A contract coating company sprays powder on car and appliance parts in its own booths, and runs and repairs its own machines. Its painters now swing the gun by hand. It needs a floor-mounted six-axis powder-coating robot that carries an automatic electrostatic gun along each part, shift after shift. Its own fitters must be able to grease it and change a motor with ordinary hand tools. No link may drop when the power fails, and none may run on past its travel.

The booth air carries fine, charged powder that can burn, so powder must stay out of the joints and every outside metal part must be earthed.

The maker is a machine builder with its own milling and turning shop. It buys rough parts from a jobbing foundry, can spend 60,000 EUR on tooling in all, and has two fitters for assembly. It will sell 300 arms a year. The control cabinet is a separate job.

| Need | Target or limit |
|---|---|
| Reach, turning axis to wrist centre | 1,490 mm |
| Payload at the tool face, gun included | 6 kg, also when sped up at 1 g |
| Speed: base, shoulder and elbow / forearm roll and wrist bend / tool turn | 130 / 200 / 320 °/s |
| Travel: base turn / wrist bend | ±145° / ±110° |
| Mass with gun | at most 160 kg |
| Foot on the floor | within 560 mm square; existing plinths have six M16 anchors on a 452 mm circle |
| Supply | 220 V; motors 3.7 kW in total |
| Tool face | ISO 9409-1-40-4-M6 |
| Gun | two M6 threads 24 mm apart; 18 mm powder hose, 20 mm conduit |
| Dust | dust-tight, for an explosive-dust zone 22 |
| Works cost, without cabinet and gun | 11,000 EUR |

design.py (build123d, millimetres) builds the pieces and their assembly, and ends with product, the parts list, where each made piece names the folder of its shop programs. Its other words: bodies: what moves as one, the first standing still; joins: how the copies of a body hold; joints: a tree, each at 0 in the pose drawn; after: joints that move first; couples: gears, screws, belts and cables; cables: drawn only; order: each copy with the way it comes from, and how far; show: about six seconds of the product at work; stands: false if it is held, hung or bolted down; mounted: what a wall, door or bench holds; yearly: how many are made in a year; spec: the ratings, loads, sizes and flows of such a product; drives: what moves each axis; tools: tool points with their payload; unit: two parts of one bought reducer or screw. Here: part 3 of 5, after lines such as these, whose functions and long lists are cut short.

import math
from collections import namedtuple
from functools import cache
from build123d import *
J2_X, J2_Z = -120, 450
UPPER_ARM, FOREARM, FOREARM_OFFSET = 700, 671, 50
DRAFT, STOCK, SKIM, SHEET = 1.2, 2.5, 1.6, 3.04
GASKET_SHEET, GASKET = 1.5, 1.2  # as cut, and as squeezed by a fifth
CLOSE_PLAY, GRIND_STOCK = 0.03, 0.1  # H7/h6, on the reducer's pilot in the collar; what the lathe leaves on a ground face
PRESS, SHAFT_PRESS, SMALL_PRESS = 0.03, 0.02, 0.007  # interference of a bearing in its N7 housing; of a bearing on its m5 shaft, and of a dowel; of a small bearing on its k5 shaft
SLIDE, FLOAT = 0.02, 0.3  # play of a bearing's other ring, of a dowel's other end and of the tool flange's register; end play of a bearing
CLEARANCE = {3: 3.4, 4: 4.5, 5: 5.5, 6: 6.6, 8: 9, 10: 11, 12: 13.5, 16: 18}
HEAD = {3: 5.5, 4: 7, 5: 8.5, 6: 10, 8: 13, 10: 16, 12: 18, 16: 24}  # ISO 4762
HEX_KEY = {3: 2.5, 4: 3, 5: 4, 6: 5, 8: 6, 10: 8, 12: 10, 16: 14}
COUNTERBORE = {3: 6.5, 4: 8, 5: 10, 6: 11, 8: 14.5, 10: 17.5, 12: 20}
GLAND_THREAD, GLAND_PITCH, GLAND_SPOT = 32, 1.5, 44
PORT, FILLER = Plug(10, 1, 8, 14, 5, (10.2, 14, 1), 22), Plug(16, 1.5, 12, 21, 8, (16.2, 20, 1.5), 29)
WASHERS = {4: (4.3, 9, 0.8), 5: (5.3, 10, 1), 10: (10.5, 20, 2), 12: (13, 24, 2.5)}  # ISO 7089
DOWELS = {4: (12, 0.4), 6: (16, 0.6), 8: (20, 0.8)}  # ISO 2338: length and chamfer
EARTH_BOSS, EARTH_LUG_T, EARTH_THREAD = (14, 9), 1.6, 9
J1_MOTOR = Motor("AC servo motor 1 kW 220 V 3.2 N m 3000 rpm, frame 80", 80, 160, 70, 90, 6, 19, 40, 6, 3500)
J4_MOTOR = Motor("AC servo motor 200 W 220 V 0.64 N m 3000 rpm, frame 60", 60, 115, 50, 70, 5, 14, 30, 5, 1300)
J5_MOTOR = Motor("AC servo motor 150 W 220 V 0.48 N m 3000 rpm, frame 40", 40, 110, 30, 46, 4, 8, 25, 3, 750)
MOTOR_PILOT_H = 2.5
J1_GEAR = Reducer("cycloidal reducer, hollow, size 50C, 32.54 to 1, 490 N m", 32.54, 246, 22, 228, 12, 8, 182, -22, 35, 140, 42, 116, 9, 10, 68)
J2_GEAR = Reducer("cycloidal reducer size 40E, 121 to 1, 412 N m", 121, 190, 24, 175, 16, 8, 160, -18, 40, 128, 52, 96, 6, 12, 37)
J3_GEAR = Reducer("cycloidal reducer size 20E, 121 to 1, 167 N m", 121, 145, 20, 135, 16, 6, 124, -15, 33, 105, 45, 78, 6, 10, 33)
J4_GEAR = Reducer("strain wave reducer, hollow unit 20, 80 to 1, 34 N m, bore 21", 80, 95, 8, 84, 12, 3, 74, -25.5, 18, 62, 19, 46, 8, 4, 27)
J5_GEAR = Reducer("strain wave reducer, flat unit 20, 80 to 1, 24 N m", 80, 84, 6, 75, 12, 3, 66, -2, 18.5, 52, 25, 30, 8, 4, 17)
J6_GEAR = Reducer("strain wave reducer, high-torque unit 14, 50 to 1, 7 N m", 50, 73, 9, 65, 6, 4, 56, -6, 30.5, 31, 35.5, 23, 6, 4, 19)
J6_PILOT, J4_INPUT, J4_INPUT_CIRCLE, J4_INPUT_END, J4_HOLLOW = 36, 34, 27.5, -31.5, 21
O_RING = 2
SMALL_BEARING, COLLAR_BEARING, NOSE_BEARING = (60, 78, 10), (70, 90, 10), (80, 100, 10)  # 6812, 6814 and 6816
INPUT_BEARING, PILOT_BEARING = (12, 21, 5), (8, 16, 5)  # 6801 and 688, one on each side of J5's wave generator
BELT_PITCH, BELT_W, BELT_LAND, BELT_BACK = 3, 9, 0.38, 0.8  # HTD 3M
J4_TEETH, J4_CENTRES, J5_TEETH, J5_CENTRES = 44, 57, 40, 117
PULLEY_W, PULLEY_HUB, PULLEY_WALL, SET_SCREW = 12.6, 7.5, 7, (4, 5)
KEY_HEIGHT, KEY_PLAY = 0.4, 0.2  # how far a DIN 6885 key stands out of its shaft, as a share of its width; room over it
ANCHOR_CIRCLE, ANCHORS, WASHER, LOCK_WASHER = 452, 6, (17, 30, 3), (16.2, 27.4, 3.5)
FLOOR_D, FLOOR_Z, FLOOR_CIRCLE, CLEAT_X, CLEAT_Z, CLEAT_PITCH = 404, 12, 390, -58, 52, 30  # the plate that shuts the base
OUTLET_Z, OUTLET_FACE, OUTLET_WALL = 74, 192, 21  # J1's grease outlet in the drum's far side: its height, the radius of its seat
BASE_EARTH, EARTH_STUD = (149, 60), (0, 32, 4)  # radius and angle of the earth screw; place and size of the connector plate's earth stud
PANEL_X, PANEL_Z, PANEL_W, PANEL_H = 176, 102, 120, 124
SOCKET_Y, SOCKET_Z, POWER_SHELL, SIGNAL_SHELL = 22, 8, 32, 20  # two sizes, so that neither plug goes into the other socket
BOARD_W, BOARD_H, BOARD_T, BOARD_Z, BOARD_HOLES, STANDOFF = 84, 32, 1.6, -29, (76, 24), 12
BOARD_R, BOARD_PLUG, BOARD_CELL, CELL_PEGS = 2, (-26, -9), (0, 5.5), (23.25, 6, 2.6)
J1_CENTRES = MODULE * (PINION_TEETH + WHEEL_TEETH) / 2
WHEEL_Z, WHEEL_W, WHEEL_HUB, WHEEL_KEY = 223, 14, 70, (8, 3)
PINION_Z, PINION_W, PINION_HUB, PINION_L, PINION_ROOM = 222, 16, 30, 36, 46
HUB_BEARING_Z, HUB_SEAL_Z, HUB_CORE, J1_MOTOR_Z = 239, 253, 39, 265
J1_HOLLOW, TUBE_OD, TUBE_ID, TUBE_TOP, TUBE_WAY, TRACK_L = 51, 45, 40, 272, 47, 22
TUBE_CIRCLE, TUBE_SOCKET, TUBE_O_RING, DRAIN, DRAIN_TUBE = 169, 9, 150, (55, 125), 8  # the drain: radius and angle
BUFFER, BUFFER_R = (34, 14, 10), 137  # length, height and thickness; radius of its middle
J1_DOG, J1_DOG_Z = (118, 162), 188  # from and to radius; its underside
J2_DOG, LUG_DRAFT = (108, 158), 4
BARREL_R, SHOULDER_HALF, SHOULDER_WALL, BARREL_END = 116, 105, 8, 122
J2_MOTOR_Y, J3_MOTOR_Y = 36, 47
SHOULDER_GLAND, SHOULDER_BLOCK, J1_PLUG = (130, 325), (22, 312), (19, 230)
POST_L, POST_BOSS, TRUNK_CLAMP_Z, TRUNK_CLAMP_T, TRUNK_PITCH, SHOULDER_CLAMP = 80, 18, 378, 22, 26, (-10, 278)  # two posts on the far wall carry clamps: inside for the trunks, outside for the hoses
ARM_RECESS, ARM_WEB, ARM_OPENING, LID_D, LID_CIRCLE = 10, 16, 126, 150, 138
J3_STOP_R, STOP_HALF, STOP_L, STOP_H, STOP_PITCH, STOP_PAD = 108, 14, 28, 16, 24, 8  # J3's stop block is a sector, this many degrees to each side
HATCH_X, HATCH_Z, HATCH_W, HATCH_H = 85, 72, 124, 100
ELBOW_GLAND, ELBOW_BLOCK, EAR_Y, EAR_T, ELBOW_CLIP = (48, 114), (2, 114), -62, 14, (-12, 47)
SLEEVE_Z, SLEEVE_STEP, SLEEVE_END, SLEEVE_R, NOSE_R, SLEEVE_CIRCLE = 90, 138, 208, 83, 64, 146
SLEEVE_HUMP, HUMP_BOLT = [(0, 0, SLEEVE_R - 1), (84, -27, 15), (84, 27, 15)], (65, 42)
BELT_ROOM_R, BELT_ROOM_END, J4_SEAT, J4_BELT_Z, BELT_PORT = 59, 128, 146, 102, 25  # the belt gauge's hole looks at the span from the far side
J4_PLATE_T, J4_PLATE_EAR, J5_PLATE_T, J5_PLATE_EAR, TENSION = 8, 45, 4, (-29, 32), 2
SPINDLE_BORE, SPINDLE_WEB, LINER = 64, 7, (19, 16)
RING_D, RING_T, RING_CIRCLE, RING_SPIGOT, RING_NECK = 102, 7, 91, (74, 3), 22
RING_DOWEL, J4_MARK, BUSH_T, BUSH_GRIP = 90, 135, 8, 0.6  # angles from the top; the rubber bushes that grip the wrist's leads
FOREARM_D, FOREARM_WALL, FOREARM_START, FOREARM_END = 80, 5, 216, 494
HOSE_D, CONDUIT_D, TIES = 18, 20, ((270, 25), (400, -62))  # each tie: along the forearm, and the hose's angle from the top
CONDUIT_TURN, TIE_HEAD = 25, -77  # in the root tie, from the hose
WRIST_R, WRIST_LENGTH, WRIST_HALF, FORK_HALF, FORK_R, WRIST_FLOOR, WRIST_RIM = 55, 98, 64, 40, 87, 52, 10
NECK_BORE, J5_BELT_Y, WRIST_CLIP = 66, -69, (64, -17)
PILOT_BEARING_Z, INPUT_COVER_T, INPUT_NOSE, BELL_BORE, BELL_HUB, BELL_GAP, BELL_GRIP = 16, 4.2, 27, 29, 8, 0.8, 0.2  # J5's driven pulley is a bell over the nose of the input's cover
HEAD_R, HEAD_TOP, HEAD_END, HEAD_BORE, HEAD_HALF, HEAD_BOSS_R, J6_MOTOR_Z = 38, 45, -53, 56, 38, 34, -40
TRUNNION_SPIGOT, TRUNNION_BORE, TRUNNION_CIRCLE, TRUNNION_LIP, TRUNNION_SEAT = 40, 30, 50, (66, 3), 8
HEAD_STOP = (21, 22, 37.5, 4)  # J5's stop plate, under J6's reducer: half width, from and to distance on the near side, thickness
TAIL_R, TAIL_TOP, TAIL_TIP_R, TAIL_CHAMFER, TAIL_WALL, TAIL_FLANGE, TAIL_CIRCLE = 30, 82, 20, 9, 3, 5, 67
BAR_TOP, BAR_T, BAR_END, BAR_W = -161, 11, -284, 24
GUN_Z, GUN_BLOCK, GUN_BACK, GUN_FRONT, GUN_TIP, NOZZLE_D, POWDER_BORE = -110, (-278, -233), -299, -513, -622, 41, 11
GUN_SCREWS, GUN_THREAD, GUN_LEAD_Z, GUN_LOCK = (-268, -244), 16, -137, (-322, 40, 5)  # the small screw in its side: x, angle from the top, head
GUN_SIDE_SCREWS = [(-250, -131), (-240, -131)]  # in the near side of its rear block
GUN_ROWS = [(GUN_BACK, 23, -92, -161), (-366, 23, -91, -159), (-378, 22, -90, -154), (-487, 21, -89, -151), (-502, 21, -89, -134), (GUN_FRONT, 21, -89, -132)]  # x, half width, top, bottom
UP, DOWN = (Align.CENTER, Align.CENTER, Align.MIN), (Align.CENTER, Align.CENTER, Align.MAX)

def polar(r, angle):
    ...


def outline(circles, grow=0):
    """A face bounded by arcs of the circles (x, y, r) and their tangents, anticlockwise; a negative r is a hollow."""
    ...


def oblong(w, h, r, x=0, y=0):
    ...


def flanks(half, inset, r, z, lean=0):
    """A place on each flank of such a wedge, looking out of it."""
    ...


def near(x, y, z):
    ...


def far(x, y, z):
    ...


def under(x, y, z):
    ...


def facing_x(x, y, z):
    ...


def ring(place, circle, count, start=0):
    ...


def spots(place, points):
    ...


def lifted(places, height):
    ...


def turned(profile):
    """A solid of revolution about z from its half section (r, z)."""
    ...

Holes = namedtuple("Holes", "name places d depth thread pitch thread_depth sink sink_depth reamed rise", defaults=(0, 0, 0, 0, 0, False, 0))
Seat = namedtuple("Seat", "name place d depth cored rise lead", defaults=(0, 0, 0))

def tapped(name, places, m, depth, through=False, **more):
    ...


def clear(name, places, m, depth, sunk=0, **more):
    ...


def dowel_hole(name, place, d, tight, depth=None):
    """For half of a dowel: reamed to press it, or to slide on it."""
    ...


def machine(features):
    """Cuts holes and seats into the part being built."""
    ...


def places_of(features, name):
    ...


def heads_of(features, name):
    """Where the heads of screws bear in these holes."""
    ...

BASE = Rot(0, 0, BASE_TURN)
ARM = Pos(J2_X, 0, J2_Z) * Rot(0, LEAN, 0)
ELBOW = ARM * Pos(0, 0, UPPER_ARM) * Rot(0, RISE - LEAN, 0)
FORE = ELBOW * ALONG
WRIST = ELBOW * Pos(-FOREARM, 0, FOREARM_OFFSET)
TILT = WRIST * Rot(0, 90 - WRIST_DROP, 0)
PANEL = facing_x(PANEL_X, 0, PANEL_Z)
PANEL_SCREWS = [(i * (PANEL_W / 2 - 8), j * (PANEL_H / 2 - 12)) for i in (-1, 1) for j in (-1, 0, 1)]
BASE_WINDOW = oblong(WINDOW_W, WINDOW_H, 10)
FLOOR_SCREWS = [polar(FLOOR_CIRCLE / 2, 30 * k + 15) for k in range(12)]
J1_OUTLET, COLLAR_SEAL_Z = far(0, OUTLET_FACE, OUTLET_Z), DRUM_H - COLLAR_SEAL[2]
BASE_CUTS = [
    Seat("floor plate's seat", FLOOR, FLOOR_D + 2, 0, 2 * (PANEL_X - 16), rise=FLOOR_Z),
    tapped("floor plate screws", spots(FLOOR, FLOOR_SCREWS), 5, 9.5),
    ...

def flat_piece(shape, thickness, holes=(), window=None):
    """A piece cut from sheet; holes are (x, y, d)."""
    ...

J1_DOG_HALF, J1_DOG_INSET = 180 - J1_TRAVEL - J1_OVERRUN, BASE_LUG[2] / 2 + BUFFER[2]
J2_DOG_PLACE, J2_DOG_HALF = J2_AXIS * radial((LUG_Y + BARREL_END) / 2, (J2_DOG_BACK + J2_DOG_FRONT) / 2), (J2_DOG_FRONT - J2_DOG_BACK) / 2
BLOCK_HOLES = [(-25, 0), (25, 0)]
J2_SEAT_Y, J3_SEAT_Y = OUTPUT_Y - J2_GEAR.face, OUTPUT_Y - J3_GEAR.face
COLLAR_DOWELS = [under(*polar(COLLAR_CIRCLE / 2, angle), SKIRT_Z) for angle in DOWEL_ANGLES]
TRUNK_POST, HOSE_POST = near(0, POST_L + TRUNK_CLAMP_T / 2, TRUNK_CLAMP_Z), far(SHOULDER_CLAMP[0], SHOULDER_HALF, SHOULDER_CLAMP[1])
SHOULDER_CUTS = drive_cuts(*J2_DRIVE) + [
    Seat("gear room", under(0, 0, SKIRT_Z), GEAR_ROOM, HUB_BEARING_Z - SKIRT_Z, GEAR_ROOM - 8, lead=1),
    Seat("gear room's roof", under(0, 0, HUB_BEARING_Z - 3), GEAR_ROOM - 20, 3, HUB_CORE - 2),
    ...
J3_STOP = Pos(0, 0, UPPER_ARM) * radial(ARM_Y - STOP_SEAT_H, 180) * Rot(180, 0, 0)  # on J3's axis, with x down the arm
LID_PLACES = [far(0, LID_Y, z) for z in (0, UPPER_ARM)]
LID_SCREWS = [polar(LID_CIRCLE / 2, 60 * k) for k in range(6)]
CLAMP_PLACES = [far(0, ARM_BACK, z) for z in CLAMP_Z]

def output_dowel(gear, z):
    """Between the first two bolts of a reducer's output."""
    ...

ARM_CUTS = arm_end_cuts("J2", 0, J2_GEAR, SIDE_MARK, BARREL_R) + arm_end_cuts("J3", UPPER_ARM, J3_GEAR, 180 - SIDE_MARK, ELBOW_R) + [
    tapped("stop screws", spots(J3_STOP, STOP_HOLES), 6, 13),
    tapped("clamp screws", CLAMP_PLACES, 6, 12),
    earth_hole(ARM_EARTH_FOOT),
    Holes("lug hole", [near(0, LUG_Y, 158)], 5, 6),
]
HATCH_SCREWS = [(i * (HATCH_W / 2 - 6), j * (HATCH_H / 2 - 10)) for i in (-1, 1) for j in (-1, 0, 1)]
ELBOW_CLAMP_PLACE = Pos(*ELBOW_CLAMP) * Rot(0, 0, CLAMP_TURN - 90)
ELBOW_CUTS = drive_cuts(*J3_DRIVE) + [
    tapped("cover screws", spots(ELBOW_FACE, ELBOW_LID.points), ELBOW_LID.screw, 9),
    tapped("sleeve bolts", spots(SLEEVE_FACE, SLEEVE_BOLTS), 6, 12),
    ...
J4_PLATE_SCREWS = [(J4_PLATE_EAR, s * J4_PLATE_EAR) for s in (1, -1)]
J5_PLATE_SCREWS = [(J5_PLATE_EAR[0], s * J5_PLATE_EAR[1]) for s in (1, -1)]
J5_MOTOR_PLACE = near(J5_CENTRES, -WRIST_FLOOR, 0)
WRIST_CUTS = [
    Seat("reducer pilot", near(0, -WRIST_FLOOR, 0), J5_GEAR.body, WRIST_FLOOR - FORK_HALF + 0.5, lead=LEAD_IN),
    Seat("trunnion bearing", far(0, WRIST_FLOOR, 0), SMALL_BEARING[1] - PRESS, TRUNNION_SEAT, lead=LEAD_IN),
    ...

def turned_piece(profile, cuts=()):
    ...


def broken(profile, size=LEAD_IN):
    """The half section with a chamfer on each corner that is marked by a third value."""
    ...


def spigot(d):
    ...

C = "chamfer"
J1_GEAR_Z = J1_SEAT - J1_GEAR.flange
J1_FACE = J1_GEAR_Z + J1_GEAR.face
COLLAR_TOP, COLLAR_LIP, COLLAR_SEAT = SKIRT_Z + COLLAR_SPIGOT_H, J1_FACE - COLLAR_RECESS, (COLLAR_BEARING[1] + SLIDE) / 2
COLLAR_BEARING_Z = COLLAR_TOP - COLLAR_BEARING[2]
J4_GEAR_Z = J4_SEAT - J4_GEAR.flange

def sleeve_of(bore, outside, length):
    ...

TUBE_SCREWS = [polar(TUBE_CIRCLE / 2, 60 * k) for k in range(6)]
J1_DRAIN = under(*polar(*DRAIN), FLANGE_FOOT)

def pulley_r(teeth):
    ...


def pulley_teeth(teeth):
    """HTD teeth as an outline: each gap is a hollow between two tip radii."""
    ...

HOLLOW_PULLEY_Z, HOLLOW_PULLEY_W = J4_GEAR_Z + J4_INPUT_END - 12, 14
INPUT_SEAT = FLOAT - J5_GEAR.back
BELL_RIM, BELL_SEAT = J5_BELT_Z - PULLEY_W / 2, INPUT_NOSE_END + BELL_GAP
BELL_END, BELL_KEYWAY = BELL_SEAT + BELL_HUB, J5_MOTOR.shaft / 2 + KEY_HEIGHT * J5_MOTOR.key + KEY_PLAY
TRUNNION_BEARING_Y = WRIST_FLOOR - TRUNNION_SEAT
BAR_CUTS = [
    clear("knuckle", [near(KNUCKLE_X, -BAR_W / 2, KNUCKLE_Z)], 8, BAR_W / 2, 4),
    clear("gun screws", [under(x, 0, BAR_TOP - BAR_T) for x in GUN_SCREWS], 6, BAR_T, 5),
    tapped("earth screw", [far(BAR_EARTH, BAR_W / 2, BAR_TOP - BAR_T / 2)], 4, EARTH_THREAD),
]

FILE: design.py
def make_head_stop():
    """J5's stop plate, held by two of J6's reducer screws and cut out round the reducer's body."""
    half, start, end, thickness = HEAD_STOP
    holes = sized([polar(J6_GEAR.circle / 2, angle) for angle in (60, 120)], CLEARANCE[4])
    return flat_piece(outline(oblong(2 * half, end - start, 1.5, 0, (start + end) / 2)), thickness, holes + [(0, 0, J6_GEAR.body + 0.6)])


def make_stop_pad():
    return flat_piece(outline(oblong(STOP_L - 4, STOP_H - 2, 1.5)), STOP_PAD)


def make_buffer():
    return flat_piece(outline(oblong(*BUFFER[:2], 1.5)), BUFFER[2])


# the motor plates have their origin on the motor's axis; their slots tighten the belts
J4_PLATE_NOTCH = HUMP_BOLT[0] - J4_CENTRES
J4_PLATE = [(-23, -27, 8), (J4_PLATE_EAR - J4_CENTRES, -J4_PLATE_EAR, 8), (J4_PLATE_NOTCH, -HUMP_BOLT[1], -9), (23, -24, 8),
            (23, 24, 8), (J4_PLATE_NOTCH, HUMP_BOLT[1], -9), (J4_PLATE_EAR - J4_CENTRES, J4_PLATE_EAR, 8), (-23, 27, 8)]
J5_PLATE = [(J5_PLATE_EAR[0], -J5_PLATE_EAR[1], 7), (16, -16, 5), (16, 16, 5), (J5_PLATE_EAR[0], J5_PLATE_EAR[1], 7)]
J4_PLATE_SLOTS = [(x - J4_CENTRES, y) for x, y in J4_PLATE_SCREWS]
J4_PLATE_CUTS = [Seat("motor pilot", Pos(0, 0, J4_PLATE_T), J4_MOTOR.pilot, J4_PLATE_T), tapped("motor screws", ring(Pos(0, 0, J4_PLATE_T), J4_MOTOR.circle, 4, 45), J4_MOTOR.screw, J4_PLATE_T, through=True)]
J5_PLATE_CUTS = [Seat("motor pilot", Pos(0, 0, J5_PLATE_T), J5_MOTOR.pilot, J5_PLATE_T), clear("motor screws", ring(Pos(0, 0, J5_PLATE_T), J5_MOTOR.circle, 4, 45), J5_MOTOR.screw, J5_PLATE_T)]


def motor_plate(shape, thickness, cuts, slots, screw):
    with BuildPart() as plate:
        extrude(outline(shape), amount=thickness)
        with BuildSketch():
            with Locations(*slots):
                SlotCenterToCenter(TENSION, CLEARANCE[screw])
        extrude(amount=thickness, mode=Mode.SUBTRACT)
        machine(cuts)
    return plate.part


def make_j4_plate():
    return motor_plate(J4_PLATE, J4_PLATE_T, J4_PLATE_CUTS, J4_PLATE_SLOTS, 5)


def make_j5_plate():
    return motor_plate(J5_PLATE, J5_PLATE_T, J5_PLATE_CUTS, J5_PLATE_SCREWS, 4)


# ================================================================ pieces cut from sheet
BOARD_SCREWS = [(i * BOARD_HOLES[0] / 2, j * BOARD_HOLES[1] / 2) for i in (-1, 1) for j in (-1, 1)]
SOCKETS = [(-SOCKET_Y, SOCKET_Z, POWER_SHELL), (SOCKET_Y, SOCKET_Z, SIGNAL_SHELL)]
STANDOFF_D = 4.2
CLEAT_HOLES = [(CLEAT_X, -CLEAT_PITCH / 2), (CLEAT_X, CLEAT_PITCH / 2)]


def sized(points, d):
    return [(x, y, d) for x, y in points]


def make_connector_plate():
    return flat_piece(outline(oblong(PANEL_W, PANEL_H, 14)), SHEET, sized(PANEL_SCREWS, CLEARANCE[5]) + [(x, y, d + 0.3) for x, y, d in SOCKETS] + [(x, y + BOARD_Z, STANDOFF_D) for x, y in BOARD_SCREWS] + [EARTH_STUD])


def make_connector_gasket():
    return flat_piece(outline(oblong(PANEL_W, PANEL_H, 14)), GASKET_SHEET, sized(PANEL_SCREWS, CLEARANCE[5]), outline(BASE_WINDOW))


def make_floor_plate():
    return flat_piece(Face(Wire.make_circle(FLOOR_D / 2)), SHEET, sized(FLOOR_SCREWS + CLEAT_HOLES, CLEARANCE[5]))


def make_floor_gasket():
    return flat_piece(Face(Wire.make_circle(FLOOR_D / 2)), GASKET_SHEET, sized(FLOOR_SCREWS, CLEARANCE[5]) + [(0, 0, 2 * FLOOR_CIRCLE - FLOOR_D)])


def make_arm_lid():
    return flat_piece(Face(Wire.make_circle(LID_D / 2)), SHEET, sized(LID_SCREWS, CLEARANCE[4]) + [(0, 0, GLAND_THREAD + 0.3)])


def make_lid_gasket():
    return flat_piece(Face(Wire.make_circle(LID_D / 2)), GASKET_SHEET, sized(LID_SCREWS, CLEARANCE[4]) + [(0, 0, ARM_OPENING)])


def make_hatch():
    return flat_piece(outline(oblong(HATCH_W, HATCH_H, 8)), SHEET, sized(HATCH_SCREWS, CLEARANCE[4]))


def make_hatch_gasket():
    return flat_piece(outline(oblong(HATCH_W, HATCH_H, 8)), GASKET_SHEET, sized(HATCH_SCREWS, CLEARANCE[4]), outline(oblong(HATCH_W - 24, HATCH_H - 22, 12)))


def make_tail_gasket():
    return flat_piece(Face(Wire.make_circle(HEAD_R)), GASKET_SHEET, sized([polar(TAIL_CIRCLE / 2, 45 + 90 * k) for k in range(4)], CLEARANCE[3]) + [(0, 0, HEAD_BORE)])


# The wrist's leads in the forearm (up, across) and in the trunnion (x, -z), with their diameters; the bushes are slit to each hole, which is not drawn
POWER_LEAD, SIGNAL_LEAD = 5, 4
FOREARM_LEADS = [(22, -6, POWER_LEAD), (22, 6, SIGNAL_LEAD), (-22, 6, POWER_LEAD), (-22, -6, SIGNAL_LEAD)]
TRUNNION_LEADS = [(0, 4, POWER_LEAD), (0, -8, SIGNAL_LEAD)]


def make_forearm_bush():
    return flat_piece(Face(Wire.make_circle((SPINDLE_BORE + BUSH_GRIP) / 2)), BUSH_T, FOREARM_LEADS)


def make_trunnion_bush():
    return flat_piece(Face(Wire.make_circle((TRUNNION_BORE + BUSH_GRIP) / 2)), BUSH_T / 2, TRUNNION_LEADS)


def make_battery_board():
    (x, y), (along, across, d) = BOARD_CELL, CELL_PEGS
    return flat_piece(outline(oblong(BOARD_W, BOARD_H, BOARD_R)), BOARD_T, sized(BOARD_SCREWS, 3.2) + [(x + s * along, y - s * across, d) for s in (1, -1)])


# ================================================================ bought: servo motors, with the shaft along +z from the flange
BRAKE_AT, ENCODER_AT, POWER_SOCKET_AT, SIGNAL_SOCKET_AT = 0.58, 0.8, 0.42, 0.9  # shares of a motor's length
SHAFT_END = {8: 3, 14: 5, 19: 6, 22: 8}  # thread in the shaft's end


def motor_flange_t(motor):
    return round(motor.frame / 10 + 2)


def socket_h(motor):
    return round(motor.frame / 8) + 1


def motor_section(motor):
    with BuildSketch() as section:
        RectangleRounded(motor.frame, motor.frame, motor.frame / 8)
        with PolarLocations(motor.circle / 2, 4, 45):
            SlotCenterPoint((10, 0), (20, 0), HEAD[motor.screw] + 1.5, mode=Mode.SUBTRACT)
    return section.sketch


def motor_socket(motor, share):
    with Locations((motor.frame / 2 + socket_h(motor), 0, -share * motor.length)):
        Box(motor.frame / 4 + 2, motor.frame / 4, motor.frame / 6 + 4, align=(Align.MAX, Align.CENTER, Align.CENTER))


def make_motor_stator(motor):
    end, flange = BRAKE_AT * motor.length, motor_flange_t(motor)
    with BuildPart() as stator:
        with BuildSketch():
            RectangleRounded(motor.frame, motor.frame, motor.frame / 8)
            with PolarLocations(motor.circle / 2, 4, 45):
                Circle((motor.screw if motor.frame == 40 else CLEARANCE[motor.screw]) / 2, mode=Mode.SUBTRACT)
        extrude(amount=-flange)
        extrude(motor_section(motor), amount=-end)
        Cylinder(motor.pilot / 2, MOTOR_PILOT_H, align=UP)
        motor_socket(motor, POWER_SOCKET_AT)
        Hole(motor.shaft / 2 + 2.05)
        with Locations((0, 0, -flange - 4)):
            Cylinder(motor.frame / 4 + 0.5, end - flange - 10, align=DOWN, mode=Mode.SUBTRACT)
    return stator.part


def keyed_end(motor, start, end):
    """The key of a shaft of this motor's size, toward +x, and the thread in its end."""
    with Locations((0, 0, end - 1)):
        Box(motor.shaft / 2 + KEY_HEIGHT * motor.key, motor.key, end - 1 - start, align=(Align.MIN, Align.CENTER, Align.MAX))
    with Locations((0, 0, end)):
        Cylinder(SHAFT_END[motor.shaft] / 2, 2.5 * SHAFT_END[motor.shaft], align=DOWN, mode=Mode.SUBTRACT)


def make_motor_rotor(motor):
    flange, r, end = motor_flange_t(motor), motor.shaft / 2, BRAKE_AT * motor.length
    shoulder = J1_MOTOR_Z - PINION_Z - PINION_L if motor is J1_MOTOR else MOTOR_PILOT_H
    with BuildPart() as rotor:
        add(turned(broken([(0, -SIGNAL_SOCKET_AT * motor.length), (r + 2, -SIGNAL_SOCKET_AT * motor.length), (r + 2, 6.5 - end), (motor.frame / 4, 6.5 - end), (motor.frame / 4, -flange - 4.5),
                           (r + 2, -flange - 4.5), (r + 2, shoulder), (r, shoulder), (r, motor.reach, C), (0, motor.reach)])))
        keyed_end(motor, shoulder + 1.5, motor.reach)
    return rotor.part


def make_motor_brake(motor):
    with BuildPart() as brake:
        extrude(Pos(0, 0, -BRAKE_AT * motor.length) * motor_section(motor), amount=(BRAKE_AT - ENCODER_AT) * motor.length)
        Hole(motor.shaft / 2 + 2.05)
    return brake.part


def make_motor_encoder(motor):
    with BuildPart() as encoder:
        with Locations((0, 0, -ENCODER_AT * motor.length)):
            Cylinder(0.4 * motor.frame, (1 - ENCODER_AT) * motor.length, align=DOWN)
        fillet(encoder.edges().group_by(Axis.Z)[0], motor.frame / 16)
        motor_socket(motor, SIGNAL_SOCKET_AT)
        with Locations((0, 0, -ENCODER_AT * motor.length)):
            Cylinder(motor.shaft / 2 + 2.5, (SIGNAL_SOCKET_AT - ENCODER_AT) * motor.length + 1, align=DOWN, mode=Mode.SUBTRACT)
    return encoder.part


# ================================================================ bought: reducers; their teeth, discs and rollers are not drawn
def o_ring_bore(gear):
    return gear.body - 1.8 * O_RING


def o_ring_z(gear):
    return gear.flange + 9 if gear is J1_GEAR else -9


def make_reducer_case(gear):
    body, inner, rear = gear.body / 2, gear.out / 2 + 0.4, (J6_PILOT if gear is J6_GEAR else gear.body) / 2
    cycloidal = gear in (J1_GEAR, J2_GEAR, J3_GEAR)
    inside = [(inner, gear.front - 8), (inner + 8, gear.front - 8), (inner + 8, gear.back + 8), (inner, gear.back + 8), (inner, gear.back)] if cycloidal else [(inner, 2), (gear.bore / 2, 2), (gear.bore / 2, gear.back)]
    with BuildPart() as case:
        add(turned(broken([(rear, gear.back, C), (rear, 0), (gear.od / 2, 0, C), (gear.od / 2, gear.flange, C), (body, gear.flange), (body, gear.front, C), (inner, gear.front), *inside], 0.8)))
        with PolarLocations(gear.circle / 2, gear.count):
            Cylinder((gear.screw if gear is J1_GEAR else CLEARANCE[gear.screw]) / 2, gear.flange, align=UP, mode=Mode.SUBTRACT)
        if gear is J1_GEAR:
            machine([Holes("pan screws", spots(under(0, 0, gear.back), TUBE_SCREWS), 5, 10)])
        if cycloidal:
            with Locations((0, 0, o_ring_z(gear) - 0.7 * O_RING)):
                add(sleeve_of(gear.body - 1.6 * O_RING, gear.body + 1, 1.4 * O_RING), mode=Mode.SUBTRACT)
    return case.part


def output_start(gear):
    return 22.5 if gear is J5_GEAR else 0


def output_depth(gear):
    return 1.5 * gear.out_screw + 2 * (gear is not J4_GEAR)

def make_reducer_output(gear):
    r, bore = (gear.out - CLOSE_PLAY) / 2 if gear is J1_GEAR else spigot(gear.out), gear.bore / 2
    if gear in (J1_GEAR, J2_GEAR, J3_GEAR):
        section = [(bore, gear.back - 4), (r, gear.back - 4, C), (r, gear.back + 8.3), (r + 8, gear.back + 8.3), (r + 8, gear.front - 8.3), (r, gear.front - 8.3), (r, gear.face, C), (bore, gear.face)]
    elif gear is J4_GEAR:
        section = [(bore, 2.3), (r, 2.3), (r, gear.face, C), (bore, gear.face)]
    elif gear is J5_GEAR:
        seat, end = (PILOT_BEARING[1] + SLIDE) / 2, PILOT_BEARING_Z + PILOT_BEARING[2]
        section = [(bore, 2.3), (r, 2.3), (r, gear.face, C), (seat - 1, gear.face), (seat - 1, end), (seat, end), (seat, PILOT_BEARING_Z - 1), (bore, PILOT_BEARING_Z - 2)]
    else:
        section = [(bore, 2.3), (r, 2.3), (r, gear.face, C), (4, gear.face), (4, gear.face - 12), (bore, gear.face - 12)]
    with BuildPart() as output:
        add(turned(broken(section)))
        if gear is J1_GEAR:  # bolts pass right through this carrier
            machine([clear("bolts", ring(under(0, 0, gear.back - 4), gear.out_circle, gear.out_count), gear.out_screw, gear.face - gear.back + 4, 3)])
        else:
            machine([Holes("bolts", ring(Pos(0, 0, gear.face), gear.out_circle, gear.out_count, output_start(gear)), gear.out_screw, output_depth(gear))])
        if gear in (J1_GEAR, J2_GEAR, J3_GEAR):
            machine([dowel_hole("dowel", output_dowel(gear, gear.face), 8, True, DOWELS[8][0] / 2)])
    return output.part


def make_centre_gear():
    """J1's hollow input, in the robot's heights. It runs between two bearings, and ends inside the grease room."""
    bore, low, top, teeth = J1_HOLLOW / 2, J1_GEAR_Z + 10, HUB_BEARING_Z + SMALL_BEARING[2] + 1, J1_GEAR.bore / 2 - 0.5
    lower, seat = (COLLAR_BEARING[0] + SHAFT_PRESS) / 2, (SMALL_BEARING[0] + SHAFT_PRESS) / 2
    with BuildPart() as gear:
        add(turned(broken([(bore, low), (teeth, low, C), (teeth, COLLAR_BEARING_Z - 1), (lower, COLLAR_BEARING_Z - 1, C), (lower, COLLAR_TOP), (lower + 2.5, COLLAR_TOP),
                           (lower + 2.5, WHEEL_Z), (seat, WHEEL_Z), (seat, top, C), (bore, top)], 1)))
        with Locations((bore + 2, 0, WHEEL_Z)):
            Box(SMALL_BEARING[0] / 2 + WHEEL_KEY[1] - 0.3 - bore - 2, WHEEL_KEY[0], WHEEL_W, align=(Align.MIN, Align.CENTER, Align.MIN))
    return gear.part


def input_web(motor):
    return 8 if motor.frame > 40 else 3


def make_input_gear(gear, motor):
    """A reducer's keyed input, in the coordinates of its motor."""
    r, web, m = motor.shaft / 2, motor.reach + input_web(motor), SHAFT_END[motor.shaft]
    end = web + (22 if motor.frame > 40 else 4)
    with BuildPart() as part:
        add(turned(broken([(r, 8, C), (gear.bore / 2 - 0.5, 8, C), (gear.bore / 2 - 0.5, end, C), (COUNTERBORE[m] / 2, end), (COUNTERBORE[m] / 2, web), (CLEARANCE[m] / 2, web), (CLEARANCE[m] / 2, motor.reach), (r, motor.reach)])))
        Box(r + KEY_HEIGHT * motor.key + KEY_PLAY, motor.key, motor.reach, align=(Align.MIN, Align.CENTER, Align.MIN), mode=Mode.SUBTRACT)
    return part.part


def make_hollow_input():
    gear = J4_GEAR
    section = [(J4_HOLLOW / 2, J4_INPUT_END), (J4_INPUT / 2, J4_INPUT_END, C), (J4_INPUT / 2, gear.back - 0.4), (gear.bore / 2 - 0.4, gear.back - 0.4), (gear.bore / 2 - 0.4, gear.face - 1), (J4_HOLLOW / 2, gear.face - 1)]
    return turned_piece(broken(section), [Holes("pulley screws", ring(under(0, 0, J4_INPUT_END), J4_INPUT_CIRCLE, 6), 3, 4.5)])


def make_flat_input():
    """J5's wave generator on its shaft, in the heights of its cover. It ends short of the pulley's face, so that its screw clamps the pulley."""
    r, hub, seat, pilot = J5_MOTOR.shaft / 2, J5_GEAR.bore / 2 - 0.4, (INPUT_BEARING[0] + SMALL_PRESS) / 2, (PILOT_BEARING[0] + SMALL_PRESS) / 2
    foot, end = -PILOT_BEARING_Z - PILOT_BEARING[2], BELL_END - BELL_GRIP
    with BuildPart() as shaft:
        add(turned(broken([(0, foot), (pilot, foot, C), (pilot, -PILOT_BEARING_Z), (pilot + 1, -PILOT_BEARING_Z), (pilot + 1, -12), (hub, -12), (hub, 1), (seat + 1, 1), (seat + 1, INPUT_SEAT),
                           (seat, INPUT_SEAT), (seat, BELL_SEAT, C), (r, BELL_SEAT), (r, end, C), (0, end)], 0.3)))
        keyed_end(J5_MOTOR, BELL_SEAT + 0.3, end)
    return shaft.part


# ================================================================ bought: belts, bearings, seals and fittings
def make_pulley(teeth, motor):
    """HTD 3M pulley, keyed toward +y; the belt runs on z = 0, and the hub looks up."""
    r = motor.shaft / 2
    with BuildPart() as pulley:
        extrude(outline(pulley_teeth(teeth)), amount=PULLEY_W / 2, both=True)
        with Locations((0, 0, 0.6 - PULLEY_W / 2), (0, 0, PULLEY_W / 2 - 0.6)):
            Cylinder(pulley_r(teeth) + 2, 1.2)
        Cylinder(r + PULLEY_WALL, PULLEY_W / 2 + PULLEY_HUB, align=UP)
        Hole(r)
        Box(motor.key, r + KEY_HEIGHT * motor.key + KEY_PLAY, 50, align=(Align.CENTER, Align.MIN, Align.CENTER), mode=Mode.SUBTRACT)
        with Locations(*set_screw_places(motor)):
            Cylinder(SET_SCREW[0] / 2, 2 * SET_SCREW[1] + 2, mode=Mode.SUBTRACT)
    return pulley.part


def set_screw_places(motor):
    """Their heads: one screw bears on the key, and one on the shaft a quarter turn on."""
    return [Rot(0, 0, angle) * far(0, motor.shaft / 2 + key + SET_SCREW[1], (PULLEY_W + PULLEY_HUB) / 2) for angle, key in ((0, KEY_HEIGHT * motor.key), (90, 0))]


def make_belt(teeth, centres):
    """Endless HTD 3M belt on two like pulleys, at the origin and on +x."""
    r = teeth * BELT_PITCH / math.tau

    def on(s, h):
        lap, s = divmod(s, centres + math.pi * r)
        x, y = (s, r + h) if s < centres else (centres + (r + h) * math.sin((s - centres) / r), (r + h) * math.cos((s - centres) / r))
        return (centres - x, -y) if lap % 2 else (x, y)

    tooth = [(-1.5, 0), (-0.85, 0), (-0.45, 1.05), (0.45, 1.05), (0.85, 0)]
    inside = [on((k + 0.5) * BELT_PITCH + u, -BELT_LAND + 0.02 - depth) for k in range(teeth + 2 * centres // BELT_PITCH) for u, depth in tooth[1:]]
    with BuildPart() as belt:
        with BuildSketch(Plane.XY.offset(-BELT_W / 2)):
            SlotCenterPoint((centres / 2, 0), (centres, 0), 2 * (r + BELT_BACK))
            Polygon(*inside[::-1], align=None, mode=Mode.SUBTRACT)
        extrude(amount=BELT_W)
    return belt.part


def make_inner_ring(size):
    """With the seals, and the balls as one band that runs in the outer ring's raceway"""
    r, wide, w = size[0] / 2, (size[1] - size[0]) / 2, size[2]
    half = [(r + 0.3 * wide, 0), (r + 0.3 * wide, 0.6), (r + 0.69 * wide, 0.6), (r + 0.69 * wide, 0.3 * w + 0.05), (r + 0.79 * wide, 0.3 * w + 0.05)]
    return turned(broken([(r, 0, C), *half, *[(x, w - z) for x, z in half[::-1]], (r, w, C)], 0.3))


def make_outer_ring(size):
    r, w = size[1] / 2, size[2]
    inside, race = (size[0] / 2 + share * (size[1] - size[0]) for share in (0.35, 0.4))
    return turned(broken([(inside, 0), (r, 0, C), (r, w, C), (inside, w), (inside, 0.7 * w), (race, 0.7 * w), (race, 0.3 * w), (inside, 0.3 * w)], 0.3))


def make_lip_seal(size):
    r, out, w = size[0] / 2, size[1] / 2 + 0.15, size[2]
    t = min(2, (out - r) / 4)
    return turned([(r + t / 2, w), (r + t / 2, 0.6 * w), (r - 0.15 * t, 0.35 * w), (r + t / 2, 0.1 * w), (r + 1.5 * t, 0.1 * w), (r + 1.5 * t, w - t), (out - t, w - t), (out - t, 0), (out, 0), (out, w)])


def make_o_ring(inside):
    with BuildPart() as o_ring:
        Torus((inside + O_RING) / 2, O_RING / 2)
    return o_ring.part


def socket_in(place, key, depth):
    extrude(place * Face(Wire.make_polygon([polar(key / math.sqrt(3), 60 * k) for k in range(6)])), amount=-depth, mode=Mode.SUBTRACT)


@cache
def make_cap_screw(m, length):
    with BuildPart() as screw:
        add(turned([(0, -length), (m / 2 - 0.3, -length), (m / 2, 0.3 - length), (m / 2, 0), (HEAD[m] / 2, 0), (HEAD[m] / 2, 0.9 * m), (0.45 * HEAD[m], m), (0, m)]))
        socket_in(Pos(0, 0, m), HEX_KEY[m], 0.55 * m)
    return screw.part


def make_set_screw():
    m, length = SET_SCREW
    with BuildPart() as screw:
        add(turned(broken([(0, -length), (m / 2, -length, C), (m / 2, 0), (0, 0)])))
        socket_in(Pos(), m / 2, m / 2)
    return screw.part


def make_dowel(d, length=0):
    length, lead = length or DOWELS[d][0], DOWELS[d][1]
    return turned(broken([(0, 0), (d / 2, 0, C), (d / 2, length, C), (0, length)], lead))


def make_lock_washer():
    bore, outside, thickness = LOCK_WASHER
    with BuildPart() as washer:
        add(sleeve_of(*LOCK_WASHER))
        with Locations(Pos((bore + outside) / 4, 0, thickness / 2) * Rot(30, 0, 0)):
            Box(outside - bore, 0.7, 4 * thickness, mode=Mode.SUBTRACT)
    return washer.part


# Push-in fittings for the grease drain's tube. Their M10 x 1 taper threads seal by themselves, and leave the hexagon clear of the face
FITTING_D, FITTING_BORE, FITTING_THREAD, FITTING_HEX, FITTING_L, DRAIN_DROP = 14, 6, (6, 1), 5, 22, 14


def fitting_stud():
    length, gap = FITTING_THREAD
    add(turned(broken([(0, -length), (PORT.thread / 2, -length, C), (PORT.thread / 2, gap + FITTING_HEX), (0, gap + FITTING_HEX)])))
    with Locations((0, 0, gap)):
        add(hexagon_nut(FITTING_D, FITTING_BORE, FITTING_HEX))


def fitting_mouth(place, start):
    r, tube = FITTING_D / 2 - 0.2, DRAIN_TUBE / 2 + 0.1
    add(place * turned([(0, start), (r, start), (r, FITTING_L - 2.5), (tube + 1, FITTING_L - 2.5), (tube + 1, FITTING_L - 1.4), (tube + 2, FITTING_L - 1.4), (tube + 2, FITTING_L), (0, FITTING_L)]))
    add(place * turned([(0, start), (FITTING_BORE / 2, start), (FITTING_BORE / 2, FITTING_L - 15), (tube, FITTING_L - 15), (tube, FITTING_L), (0, FITTING_L)]), mode=Mode.SUBTRACT)


def make_drain_fitting():
    with BuildPart() as fitting:
        fitting_stud()
        fitting_mouth(Pos(), FITTING_HEX)
        Hole(FITTING_BORE / 2)
    return fitting.part


def make_drain_elbow():
    """Its mouth looks toward +x. The body swivels on the stud; the two are drawn as one"""
    with BuildPart() as elbow:
        fitting_stud()
        with Locations((0, 0, FITTING_HEX)):
            Cylinder(FITTING_D / 2, DRAIN_DROP + FITTING_D / 2 - FITTING_HEX, align=UP)
        fitting_mouth(facing_x(0, 0, DRAIN_DROP), 0)
        with Locations((0, 0, DRAIN_DROP + FITTING_BORE / 2 + 0.5)):
            Cylinder(FITTING_BORE / 2 + 0.2, 40, align=DOWN, mode=Mode.SUBTRACT)
    return elbow.part


def make_grease_plug(plug):
    with BuildPart() as part:
        add(turned(broken([(0, -plug.length), (plug.thread / 2, -plug.length, C), (plug.thread / 2, 0), (plug.collar / 2, 0), (plug.collar / 2, 3, C), (0, 3)])))
        socket_in(Pos(0, 0, 3), plug.key, plug.key)
    return part.part


def make_standoff():
    r, knurl = STANDOFF_D / 2, (STANDOFF_D + 0.09) / 2
    return turned([(0, 0), (knurl, 0), (knurl, SHEET - 0.5), (r, SHEET), (r, STANDOFF), (1.5, STANDOFF), (1.5, STANDOFF - 5), (0, STANDOFF - 5)])


def make_earth_stud():
    return turned(broken([(0, 0), (EARTH_STUD[2] / 2, 0), (EARTH_STUD[2] / 2, 12, C), (0, 12)], 0.45))


def make_earth_nut():
    with BuildPart() as nut:
        add(hexagon_nut(7, EARTH_STUD[2], 3.2))
        add(turned([(2, 3.2), (3.3, 3.2), (2.8, 5), (2, 5)]))
    return nut.part


def make_earth_lug():
    with BuildPart() as lug:
        extrude(outline([(0, 0, 4), (7, 0, 2.1)]), amount=EARTH_LUG_T)
        with Locations(facing_x(7, 0, 2.2)):
            Cylinder(2.1, 7, align=UP)
        Hole(WASHERS[4][0] / 2)
    return lug.part


def hexagon_nut(across, bore, height):
    with BuildPart() as nut:
        with BuildSketch():
            RegularPolygon(across / 2, 6, major_radius=False)
            Circle(bore / 2, mode=Mode.SUBTRACT)
        extrude(amount=height)
    return nut.part


TRUNK_D, GLAND_L, GLAND_H = 13, 8, 26


def make_gland():
    """It closes round the trunk after the trunk's plug has gone through the hole; its two halves are drawn as one"""
    with BuildPart() as gland:
        add(turned([(13, -GLAND_L), (GLAND_THREAD / 2, -GLAND_L), (GLAND_THREAD / 2, GLAND_H - 4), (12, GLAND_H), (TRUNK_D / 2 + 0.3, GLAND_H), (TRUNK_D / 2 + 0.3, 14), (13, 10)]))
        add(hexagon_nut(36, 28, 5))
        with Locations((0, 0, 9)):
            add(hexagon_nut(36, 28, 11))
    return gland.part


PLUG_END = 30


def make_socket(shell):
    r = shell / 2
    return turned([(0, -20), (r - 3, -20), (r - 3, -12), (r, -12), (r, 0), (r + 4, 0), (r + 4, 3), (r - 1, 3), (r - 1, 16), (0, 16)])


def make_plug(shell):
    r = shell / 2
    ribs = [point for z in (7, 13, 19) for point in ((r + 3, z), (r + 2, z + 0.5), (r + 2, z + 1.5), (r + 3, z + 2))]
    return turned([(r - 1, 4), (r + 3, 4), *ribs, (r + 3, PLUG_END - 4), (r - 1, PLUG_END), (0, PLUG_END), (0, 16), (r - 1, 16)])


# A junction block stands on z = 0. Each port is its place, the way that it looks, and its plug's diameter
PX, MX, PY, MY, PZ, MZ = (1, 0, 0), (-1, 0, 0), (0, 1, 0), (0, -1, 0), (0, 0, 1), (0, 0, -1)
Block = namedtuple("Block", "size ports")
PORT_L, TAIL_D, CODING = 14, 7, 35  # the earth is a fixed tail, without a plug; each plug has a master key and a second one, this many degrees further round than its neighbour's
POWER_PLUG, SMALL_POWER_PLUG, ENCODER_PLUG = 20, 16, 11  # no power plug has the shell of a signal plug
SHOULDER_JUNCTION = Block((96, 40, 30), {
    "signal trunk": ((-36, 20, 15), PY, 14), "power trunk": ((-3, 20, 15), PY, 26), "arm trunk": ((33, 20, 15), PY, 22), "J2 power": ((-48, 0, 15), MX, POWER_PLUG),
    "J2 encoder": ((-34, 0, 30), PZ, ENCODER_PLUG), "J1 encoder": ((-10, 0, 30), PZ, ENCODER_PLUG), "J1 power": ((20, 7, 30), PZ, POWER_PLUG), "earth": ((48, 0, 20), PX, TAIL_D)})
ELBOW_JUNCTION = Block((120, 28, 24), {
    **{f"{axis} power": ((x, -14, 12), MY, d) for axis, x, d in (("J3", -46, POWER_PLUG), ("J4", -14, SMALL_POWER_PLUG), ("J6", 16, SMALL_POWER_PLUG), ("J5", 46, SMALL_POWER_PLUG))},
    **{f"{axis} encoder": ((x, -4, 24), PZ, ENCODER_PLUG) for axis, x in (("J3", -44), ("J4", -12), ("J6", 12), ("J5", 44))},
    "arm trunk": ((46, 0, 0), MZ, 22), "earth": ((2, -6, 0), MZ, TAIL_D)})


def port_place(block, name):
    at, looks, _ = block.ports[name]
    return Plane(at, z_dir=looks).location


def make_junction_block(block):
    """With its sockets, and the keyed plugs standing in them as one body"""
    with BuildPart() as part:
        extrude(outline(oblong(*block.size[:2], 3)), amount=block.size[2])
        for k, (name, (*_, d)) in enumerate(block.ports.items()):
            with Locations(port_place(block, name)):
                Cylinder(d / 2, PORT_L, align=UP)
                if name != "earth":
                    Cylinder(d / 2 + 1, 5, align=UP)
                    with Locations(Pos(), Rot(0, 0, CODING * (k + 1))):
                        Box(d / 2 + 0.8, 1.6, PORT_L - 3, align=(Align.MIN, Align.CENTER, Align.MIN))
        machine([Holes("screws", spots(under(0, 0, 0), BLOCK_HOLES), *((4, 10) if block is SHOULDER_JUNCTION else (CLEARANCE[4], block.size[2])))])
    return part.part


BUNDLE_D, PAIR_D, CLIP_W, CLIP_T, CLIP_POST = 12, 10, 10, 1.2, 40  # nylon P-clips for four leads and for two, and the post of the first
CLIP_LEGS = 2 * CLIP_T + 0.2


def clip_axis(d):
    """Where the leads run through a P-clip, along y, seen from its screw."""
    return -d / 2 - 8, d / 2 + CLIP_T


def make_p_clip(d):
    with BuildPart() as clip:
        with BuildSketch(Plane.XZ):
            with Locations((5, 0)):
                Rectangle(5 - clip_axis(d)[0], CLIP_LEGS, align=(Align.MAX, Align.MIN))
            with Locations(clip_axis(d)):
                Circle(d / 2 + CLIP_T)
                Circle(d / 2, mode=Mode.SUBTRACT)
        extrude(amount=CLIP_W / 2, both=True)
        Hole(2.2)
    return clip.part


def make_post(m, across, length, stud, thread):
    with BuildPart() as post:
        add(hexagon_nut(across, m, length))
        add(turned(broken([(0, -stud), (m / 2, -stud, C), (m / 2, length - thread), (0, length - thread)], 0.4)))
    return post.part


CLAMP_H, CLAMP_W, CLAMP_PITCH = 30, 26, 34


def make_hose_clamp():  # DIN 3015 twin clamp; hose and conduit draw through it as the joints turn
    with BuildPart() as clamp:
        extrude(outline(oblong(64, CLAMP_W, 3)), amount=CLAMP_H)
        Hole(CLEARANCE[6] / 2)
        for x, d in ((CLAMP_PITCH / 2, HOSE_D), (-CLAMP_PITCH / 2, CONDUIT_D)):
            with Locations((x, 0, CLAMP_H / 2)):
                Cylinder(d / 2 + 0.5, 30, rotation=(90, 0, 0), mode=Mode.SUBTRACT)
    return clamp.part


POWER_D, SIGNAL_D = 14, 9


def make_cable_clamp():  # holds the two trunks under J1
    with BuildPart() as clamp:
        extrude(outline(oblong(20, 2 * CLEAT_PITCH, 3, CLEAT_X)), amount=CLEAT_Z + 14 - FLOOR_Z)
        machine([Holes("screws", spots(under(0, 0, 0), CLEAT_HOLES), 5, 12)])
        for (x, y), d in zip(CLEAT_HOLES, (POWER_D, SIGNAL_D)):
            with Locations(facing_x(x, y, CLEAT_Z - FLOOR_Z + GASKET)):
                Cylinder(d / 2, 30, mode=Mode.SUBTRACT)
    return clamp.part


def make_trunk_clamp():  # grips the two trunks above J1's tube, so that their plugs take neither twist nor weight
    with BuildPart() as clamp:
        extrude(outline(oblong(TRUNK_PITCH + POWER_D + 8, CLAMP_W, 3)), amount=TRUNK_CLAMP_T)
        Hole(CLEARANCE[6] / 2)
        for x, d in ((TRUNK_PITCH / 2, POWER_D), (-TRUNK_PITCH / 2, SIGNAL_D)):
            with Locations((x, 0, TRUNK_CLAMP_T / 2)):
                Cylinder(d / 2, 30, rotation=(90, 0, 0), mode=Mode.SUBTRACT)
    return clamp.part


def make_grommet():
    r = TUBE_ID / 2
    return turned(broken([(r - 2.5, -8, C), (r + 0.4, -8, C), (r + 0.4, 0), (TUBE_OD / 2, 0), (TUBE_OD / 2, 3, C), (r - 2.5, 3, C)], 1))


TIED_R, CONDUIT_R, LEAD_D = (FOREARM_D + HOSE_D) / 2 + 0.5, (FOREARM_D + CONDUIT_D) / 2 + 0.5, 5
BESIDE_LEAD, BESIDE_CONDUIT, TIE_BITE = 12, 23, 0.2  # from the hose's middle; how far a drawn tie sinks in


def make_tie(loop, width, head):
    """A tie round the circles (x, y, r), with its head at that point."""
    with BuildPart() as tie:
        extrude(outline(loop, width / 4), amount=width / 2, both=True)
        with Locations(head):
            Box(1.5 * width, 1.5 * width, 1.5 * width)
        extrude(outline(loop), amount=width, both=True, mode=Mode.SUBTRACT)
    return tie.part


def make_cable_tie():
    return make_tie([(0, 0, FOREARM_D / 2), (TIED_R, 0, HOSE_D / 2 + 0.5)], 4.8, (TIED_R - 5, -HOSE_D / 2 - 8))


def make_conduit_tie():
    loop = [(0, 0, FOREARM_D / 2), (TIED_R, 0, HOSE_D / 2 + 0.5), (*polar(CONDUIT_R, CONDUIT_TURN), CONDUIT_D / 2 + 0.5)]
    return make_tie(loop, 4.8, Rot(0, 0, TIE_HEAD) * Pos(FOREARM_D / 2 + 2, 0))


def make_hose_tie(beside, d):
    """Round the hose, and what lies beside it on +x."""
    return make_tie([(0, 0, HOSE_D / 2 - TIE_BITE), (beside, 0, d / 2 - TIE_BITE)], 2.5, (beside + d / 2 + 1, 0))


# ================================================================ bought: the powder gun, in the head's coordinates
POWDER_TUBE_D, CASCADE, CASCADE_Z = 15, (22, 160), -134
GUN_AXIS = facing_x(0, 0, GUN_Z)
HOSE_END, LEAD_END = GUN_BLOCK[1] + 32, GUN_BLOCK[1] + 30


def gun_section(x, half, top, bottom):
    return facing_x(x, 0, 0) * outline([(0, top - half, half), (0, bottom + half - 3, half - 3)])


def powder_way():
    with Locations(GUN_AXIS):
        Cylinder(POWDER_TUBE_D / 2, 1400, mode=Mode.SUBTRACT)


def make_gun_body():
    with BuildPart() as body:
        loft([gun_section(*row) for row in GUN_ROWS], ruled=True)
        powder_way()
        with Locations(facing_x(GUN_BACK, 0, CASCADE_Z)):
            Cylinder(CASCADE[0] / 2, CASCADE[1], align=DOWN, mode=Mode.SUBTRACT)
        (x, angle, head), (_, half, top, _) = GUN_LOCK, GUN_ROWS[0]
        lock = Pos(x, 0, top - half) * Rot(angle, 0, 0) * Pos(0, 0, half - 2)
        with Locations(lock):
            Cylinder(head / 2 + 0.5, 4, align=UP, mode=Mode.SUBTRACT)
            Cylinder(head / 2, 1.8, align=UP)
        socket_in(lock * Pos(0, 0, 1.8), 2, 1.5)
    return body.part


def make_gun_back():
    x, half, top, bottom = GUN_ROWS[0]
    with BuildPart() as back:
        loft([gun_section(x, half, top, bottom), gun_section(x + 11, half, top, bottom + 1), gun_section(x + 14, half - 4, top - 6, bottom + 10), gun_section(GUN_BLOCK[0], half - 5, top - 8, bottom + 17)], ruled=True)
        extrude(Pos(0, 0, BAR_TOP) * outline(oblong(GUN_BLOCK[1] - GUN_BLOCK[0], 2 * half - 8, 3, sum(GUN_BLOCK) / 2)), amount=top - 7 - BAR_TOP)
        powder_way()
        machine([Holes("screws", [under(x, 0, BAR_TOP) for x in GUN_SCREWS], 6, GUN_THREAD)])
        for place in (near(x, 4 - half, z) for x, z in GUN_SIDE_SCREWS):
            with Locations(place):
                Cylinder(COUNTERBORE[3] / 2, 2, align=DOWN, mode=Mode.SUBTRACT)
                Cylinder(HEAD[3] / 2, 2, align=DOWN)
            socket_in(place, HEX_KEY[3], 1.5)
    return back.part


def make_gun_nozzle():
    r, bore = NOZZLE_D / 2, POWDER_BORE / 2
    with BuildPart() as nozzle:
        add(GUN_AXIS * turned([(0, GUN_TIP), (10, GUN_TIP), (r, GUN_TIP + 22), (r, GUN_FRONT), (POWDER_TUBE_D / 2, GUN_FRONT), (POWDER_TUBE_D / 2, GUN_TIP + 40), (bore, GUN_TIP + 40), (bore, GUN_TIP + 8), (0, GUN_TIP + 4)]))
        with Locations((GUN_TIP, 0, GUN_Z)):  # flat-jet slot
            Box(24, 4, NOZZLE_D, mode=Mode.SUBTRACT)
    return nozzle.part


def make_powder_tube():
    """With its hose nipple, and the electrode on a web at its mouth."""
    r, bore = POWDER_TUBE_D / 2, POWDER_BORE / 2
    with BuildPart() as tube:
        add(GUN_AXIS * turned([(bore, GUN_TIP + 40), (r, GUN_TIP + 40), (r, GUN_BLOCK[1]), (r + 1, GUN_BLOCK[1]), (r + 1, GUN_BLOCK[1] + 12), (r - 1, GUN_BLOCK[1] + 12), (r - 1, HOSE_END), (bore, HOSE_END)]))
        with Locations((GUN_TIP + 48, 0, GUN_Z)):
            Box(16, 1.6, POWDER_BORE + 1)
        with Locations(GUN_AXIS * Pos(0, 0, GUN_TIP + 10)):
            Cylinder(0.6, 32, align=UP)
    return tube.part


def make_hose_nut():
    return sleeve_of(POWDER_TUBE_D - 2, HOSE_D + 2, 18)


def make_cascade():
    return turned([(0, -CASCADE[1]), (CASCADE[0] / 2, -CASCADE[1]), (CASCADE[0] / 2, 0), (0, 0)])


def make_gun_plug():
    return turned([(0, 0), (6, 0), (6, 10), (4.5, 11), (4.5, 20), (5, 20), (5, 27), (3, LEAD_END - GUN_BLOCK[1]), (0, LEAD_END - GUN_BLOCK[1])])


# ================================================================ where things sit
def shifted(frame, places):
    return [frame * place for place in places]


def motor_heads(motor, place):
    return ring(place * under(0, 0, -motor_flange_t(motor)), motor.circle, 4, 45)


def flange_heads(gear, place, from_back=False):
    return ring(place * (under(0, 0, 0) if from_back else Pos(0, 0, gear.flange)), gear.circle, gear.count)


def cover_heads(cover, place):
    return spots(place * Pos(0, 0, GASKET + cover.flange - cover.sunk), cover.points)


ON_GASKET, ON_SHEET = Pos(0, 0, GASKET), Pos(0, 0, GASKET + SHEET)
PLATE = BASE * PANEL
BOARD = PLATE * ON_SHEET * Pos(0, BOARD_Z, -STANDOFF) * Rot(0, 180, 0)
POWER_SOCKET, SIGNAL_SOCKET = (PLATE * ON_SHEET * ON_GASKET * Pos(x, y) for x, y, _ in SOCKETS)
SEAL_SEAT, NUT_SEAT = Pos(0, 0, -GASKET), Pos(0, 0, -GASKET - SHEET - 4)
STUD = PLATE * ON_SHEET * under(*EARTH_STUD[:2], 0)
J1_UNIT = BASE * Pos(0, 0, J1_GEAR_Z)
J2_UNIT, J3_UNIT = far(J2_X, J2_SEAT_Y, J2_Z), ELBOW * far(0, J3_SEAT_Y, 0)
J2_CARRIER, J3_CARRIER = ARM * far(0, J2_SEAT_Y, 0), ARM * far(0, J3_SEAT_Y, UPPER_ARM)
J4_UNIT, J6_UNIT = FORE * Pos(0, 0, J4_GEAR_Z), TILT * under(0, 0, HEAD_END)
J5_UNIT, J5_CARRIER = (frame * far(0, -WRIST_FLOOR - J5_GEAR.flange, 0) for frame in (WRIST, TILT))
M1 = under(J1_CENTRES, 0, J1_MOTOR_Z) * Rot(0, 0, 180)
M2, M3 = far(J2_X, J2_MOTOR_Y, J2_Z), ELBOW * far(0, J3_MOTOR_Y, 0) * Rot(0, 0, 180)
J4_PLATE_PLACE = FORE * Pos(J4_CENTRES, 0, SLEEVE_Z - J4_PLATE_T)
J5_PLATE_PLACE = WRIST * J5_MOTOR_PLACE
M4, M5, M6 = J4_PLATE_PLACE * Rot(0, 0, 180), J5_PLATE_PLACE * Rot(0, 0, 90), TILT * under(0, 0, J6_MOTOR_Z) * Rot(0, 0, -90)
R1, R4 = under(J1_CENTRES, 0, J1_MOTOR_Z), J4_PLATE_PLACE * Rot(0, 0, 90)  # rotors, turned to their keys
J4_BELT, J5_BELT = FORE * Pos(0, 0, J4_BELT_Z), WRIST * near(0, J5_BELT_Y, 0)
HUB_INWARD = Rot(0, 180, 0)
J4_PULLEY, J5_PULLEY = J4_BELT * Pos(J4_CENTRES, 0) * HUB_INWARD, J5_BELT * Pos(J5_CENTRES, 0) * HUB_INWARD
SET_SCREWS = shifted(J4_PULLEY, set_screw_places(J4_MOTOR)) + shifted(J5_PULLEY, set_screw_places(J5_MOTOR))
J5_INPUT, PILOT_PLACE = J5_UNIT * under(0, 0, 0), J5_UNIT * Pos(0, 0, PILOT_BEARING_Z)
HOLLOW_PULLEY_PLACE = FORE * Pos(0, 0, HOLLOW_PULLEY_Z)
END_WASHER, BELL_WASHER = (6.4, 28, 3), (3.2, 12, 1)
STOP = ARM * J3_STOP
STOP_PADS = shifted(STOP, flanks(STOP_HALF, 0, J3_STOP_R + 1.5, STOP_H / 2))
BUFFERS = flanks(J1_DOG_HALF, J1_DOG_INSET, BUFFER_R, J1_DOG_Z + 1 + BUFFER[1] / 2) + shifted(J2_DOG_PLACE, flanks(J2_DOG_HALF, BUFFER[2], BUFFER_R, 0, LUG_DRAFT))
LIDS = shifted(ARM, LID_PLACES)
POSTS = [TRUNK_POST, *heads_of(SHOULDER_CUTS, "hose post")]
TRUNK_CLAMP = TRUNK_POST * Pos(0, 0, POST_L)
CLAMPS = shifted(ARM, CLAMP_PLACES) + [ELBOW * ELBOW_CLAMP_PLACE, POSTS[1] * Pos(0, 0, POST_L) * Rot(0, 0, -90)]
DRAIN_ELBOW, DRAIN_FITTING = BASE * J1_DRAIN * Rot(0, 0, -70), BASE * J1_OUTLET * under(0, 0, -OUTLET_WALL)
RINGS = [FORE * Pos(0, 0, FOREARM_START), FORE * under(0, 0, FOREARM_END) * Rot(0, 0, 180)]
TRUNNION_PLACE = TILT * far(0, HEAD_HALF, 0)
BEARINGS = [Pos(0, 0, HUB_BEARING_Z), WRIST * far(0, TRUNNION_BEARING_Y, 0)]
JUNCTIONS = [near(SHOULDER_BLOCK[0], SHOULDER_HALF - SHOULDER_WALL, SHOULDER_BLOCK[1]), ELBOW * near(ELBOW_BLOCK[0], EAR_Y, ELBOW_BLOCK[1])]
POST = ELBOW * places_of(ELBOW_CUTS, "clip post")[0]
CLIPS = [place * Rot(0, 0, -90) for place in (POST * Pos(0, 0, CLIP_POST), WRIST * places_of(WRIST_CUTS, "clip screw")[0])]
FOREARM_BUSH, TRUNNION_BUSH = FORE * Pos(0, 0, FOREARM_END - BUSH_T - 4), TRUNNION_PLACE * Pos(0, 0, 7)
CARRIER_DOWELS = [output_dowel(J1_GEAR, J1_FACE), J2_CARRIER * output_dowel(J2_GEAR, J2_GEAR.face), J3_CARRIER * output_dowel(J3_GEAR, J3_GEAR.face), *COLLAR_DOWELS]

FOREARM_DOWELS = [flange * Pos(*polar(RING_CIRCLE / 2, RING_DOWEL)) for flange in RINGS]
J2_WASHERS, J3_WASHERS = (shifted(ARM, heads_of(ARM_CUTS, f"{axis} bolts")) for axis in ("J2", "J3"))
GLANDS = [*heads_of(SHOULDER_CUTS, "gland"), *[lid * ON_SHEET for lid in LIDS], *shifted(ELBOW, heads_of(ELBOW_CUTS, "gland"))]
J1_INLET = heads_of(SHOULDER_CUTS, "J1 inlet")[0]
PLUGS = [frame * heads_of(cuts, name)[0] for frame, cuts, name in ((BASE, BASE_CUTS, "J1 outlet"), (ARM, ARM_CUTS, "J2 inlet"), (ARM, ARM_CUTS, "J3 inlet"), (Pos(), SHOULDER_CUTS, "J2 outlet"), (ELBOW, ELBOW_CUTS, "J3 outlet"))]
EARTHS = [frame * heads_of(cuts, "earth screw")[0] for frame, cuts in ((BASE, BASE_CUTS), (Pos(), SHOULDER_CUTS), (ARM, ARM_CUTS), (ELBOW, ELBOW_CUTS))]
EARTHS += [STUD * Pos(0, 0, SHEET), TILT * heads_of(BAR_CUTS, "earth screw")[0] * Rot(0, 0, 180)]
EARTH_WASHERS = lifted(EARTHS[:4] + EARTHS[5:], EARTH_LUG_T)
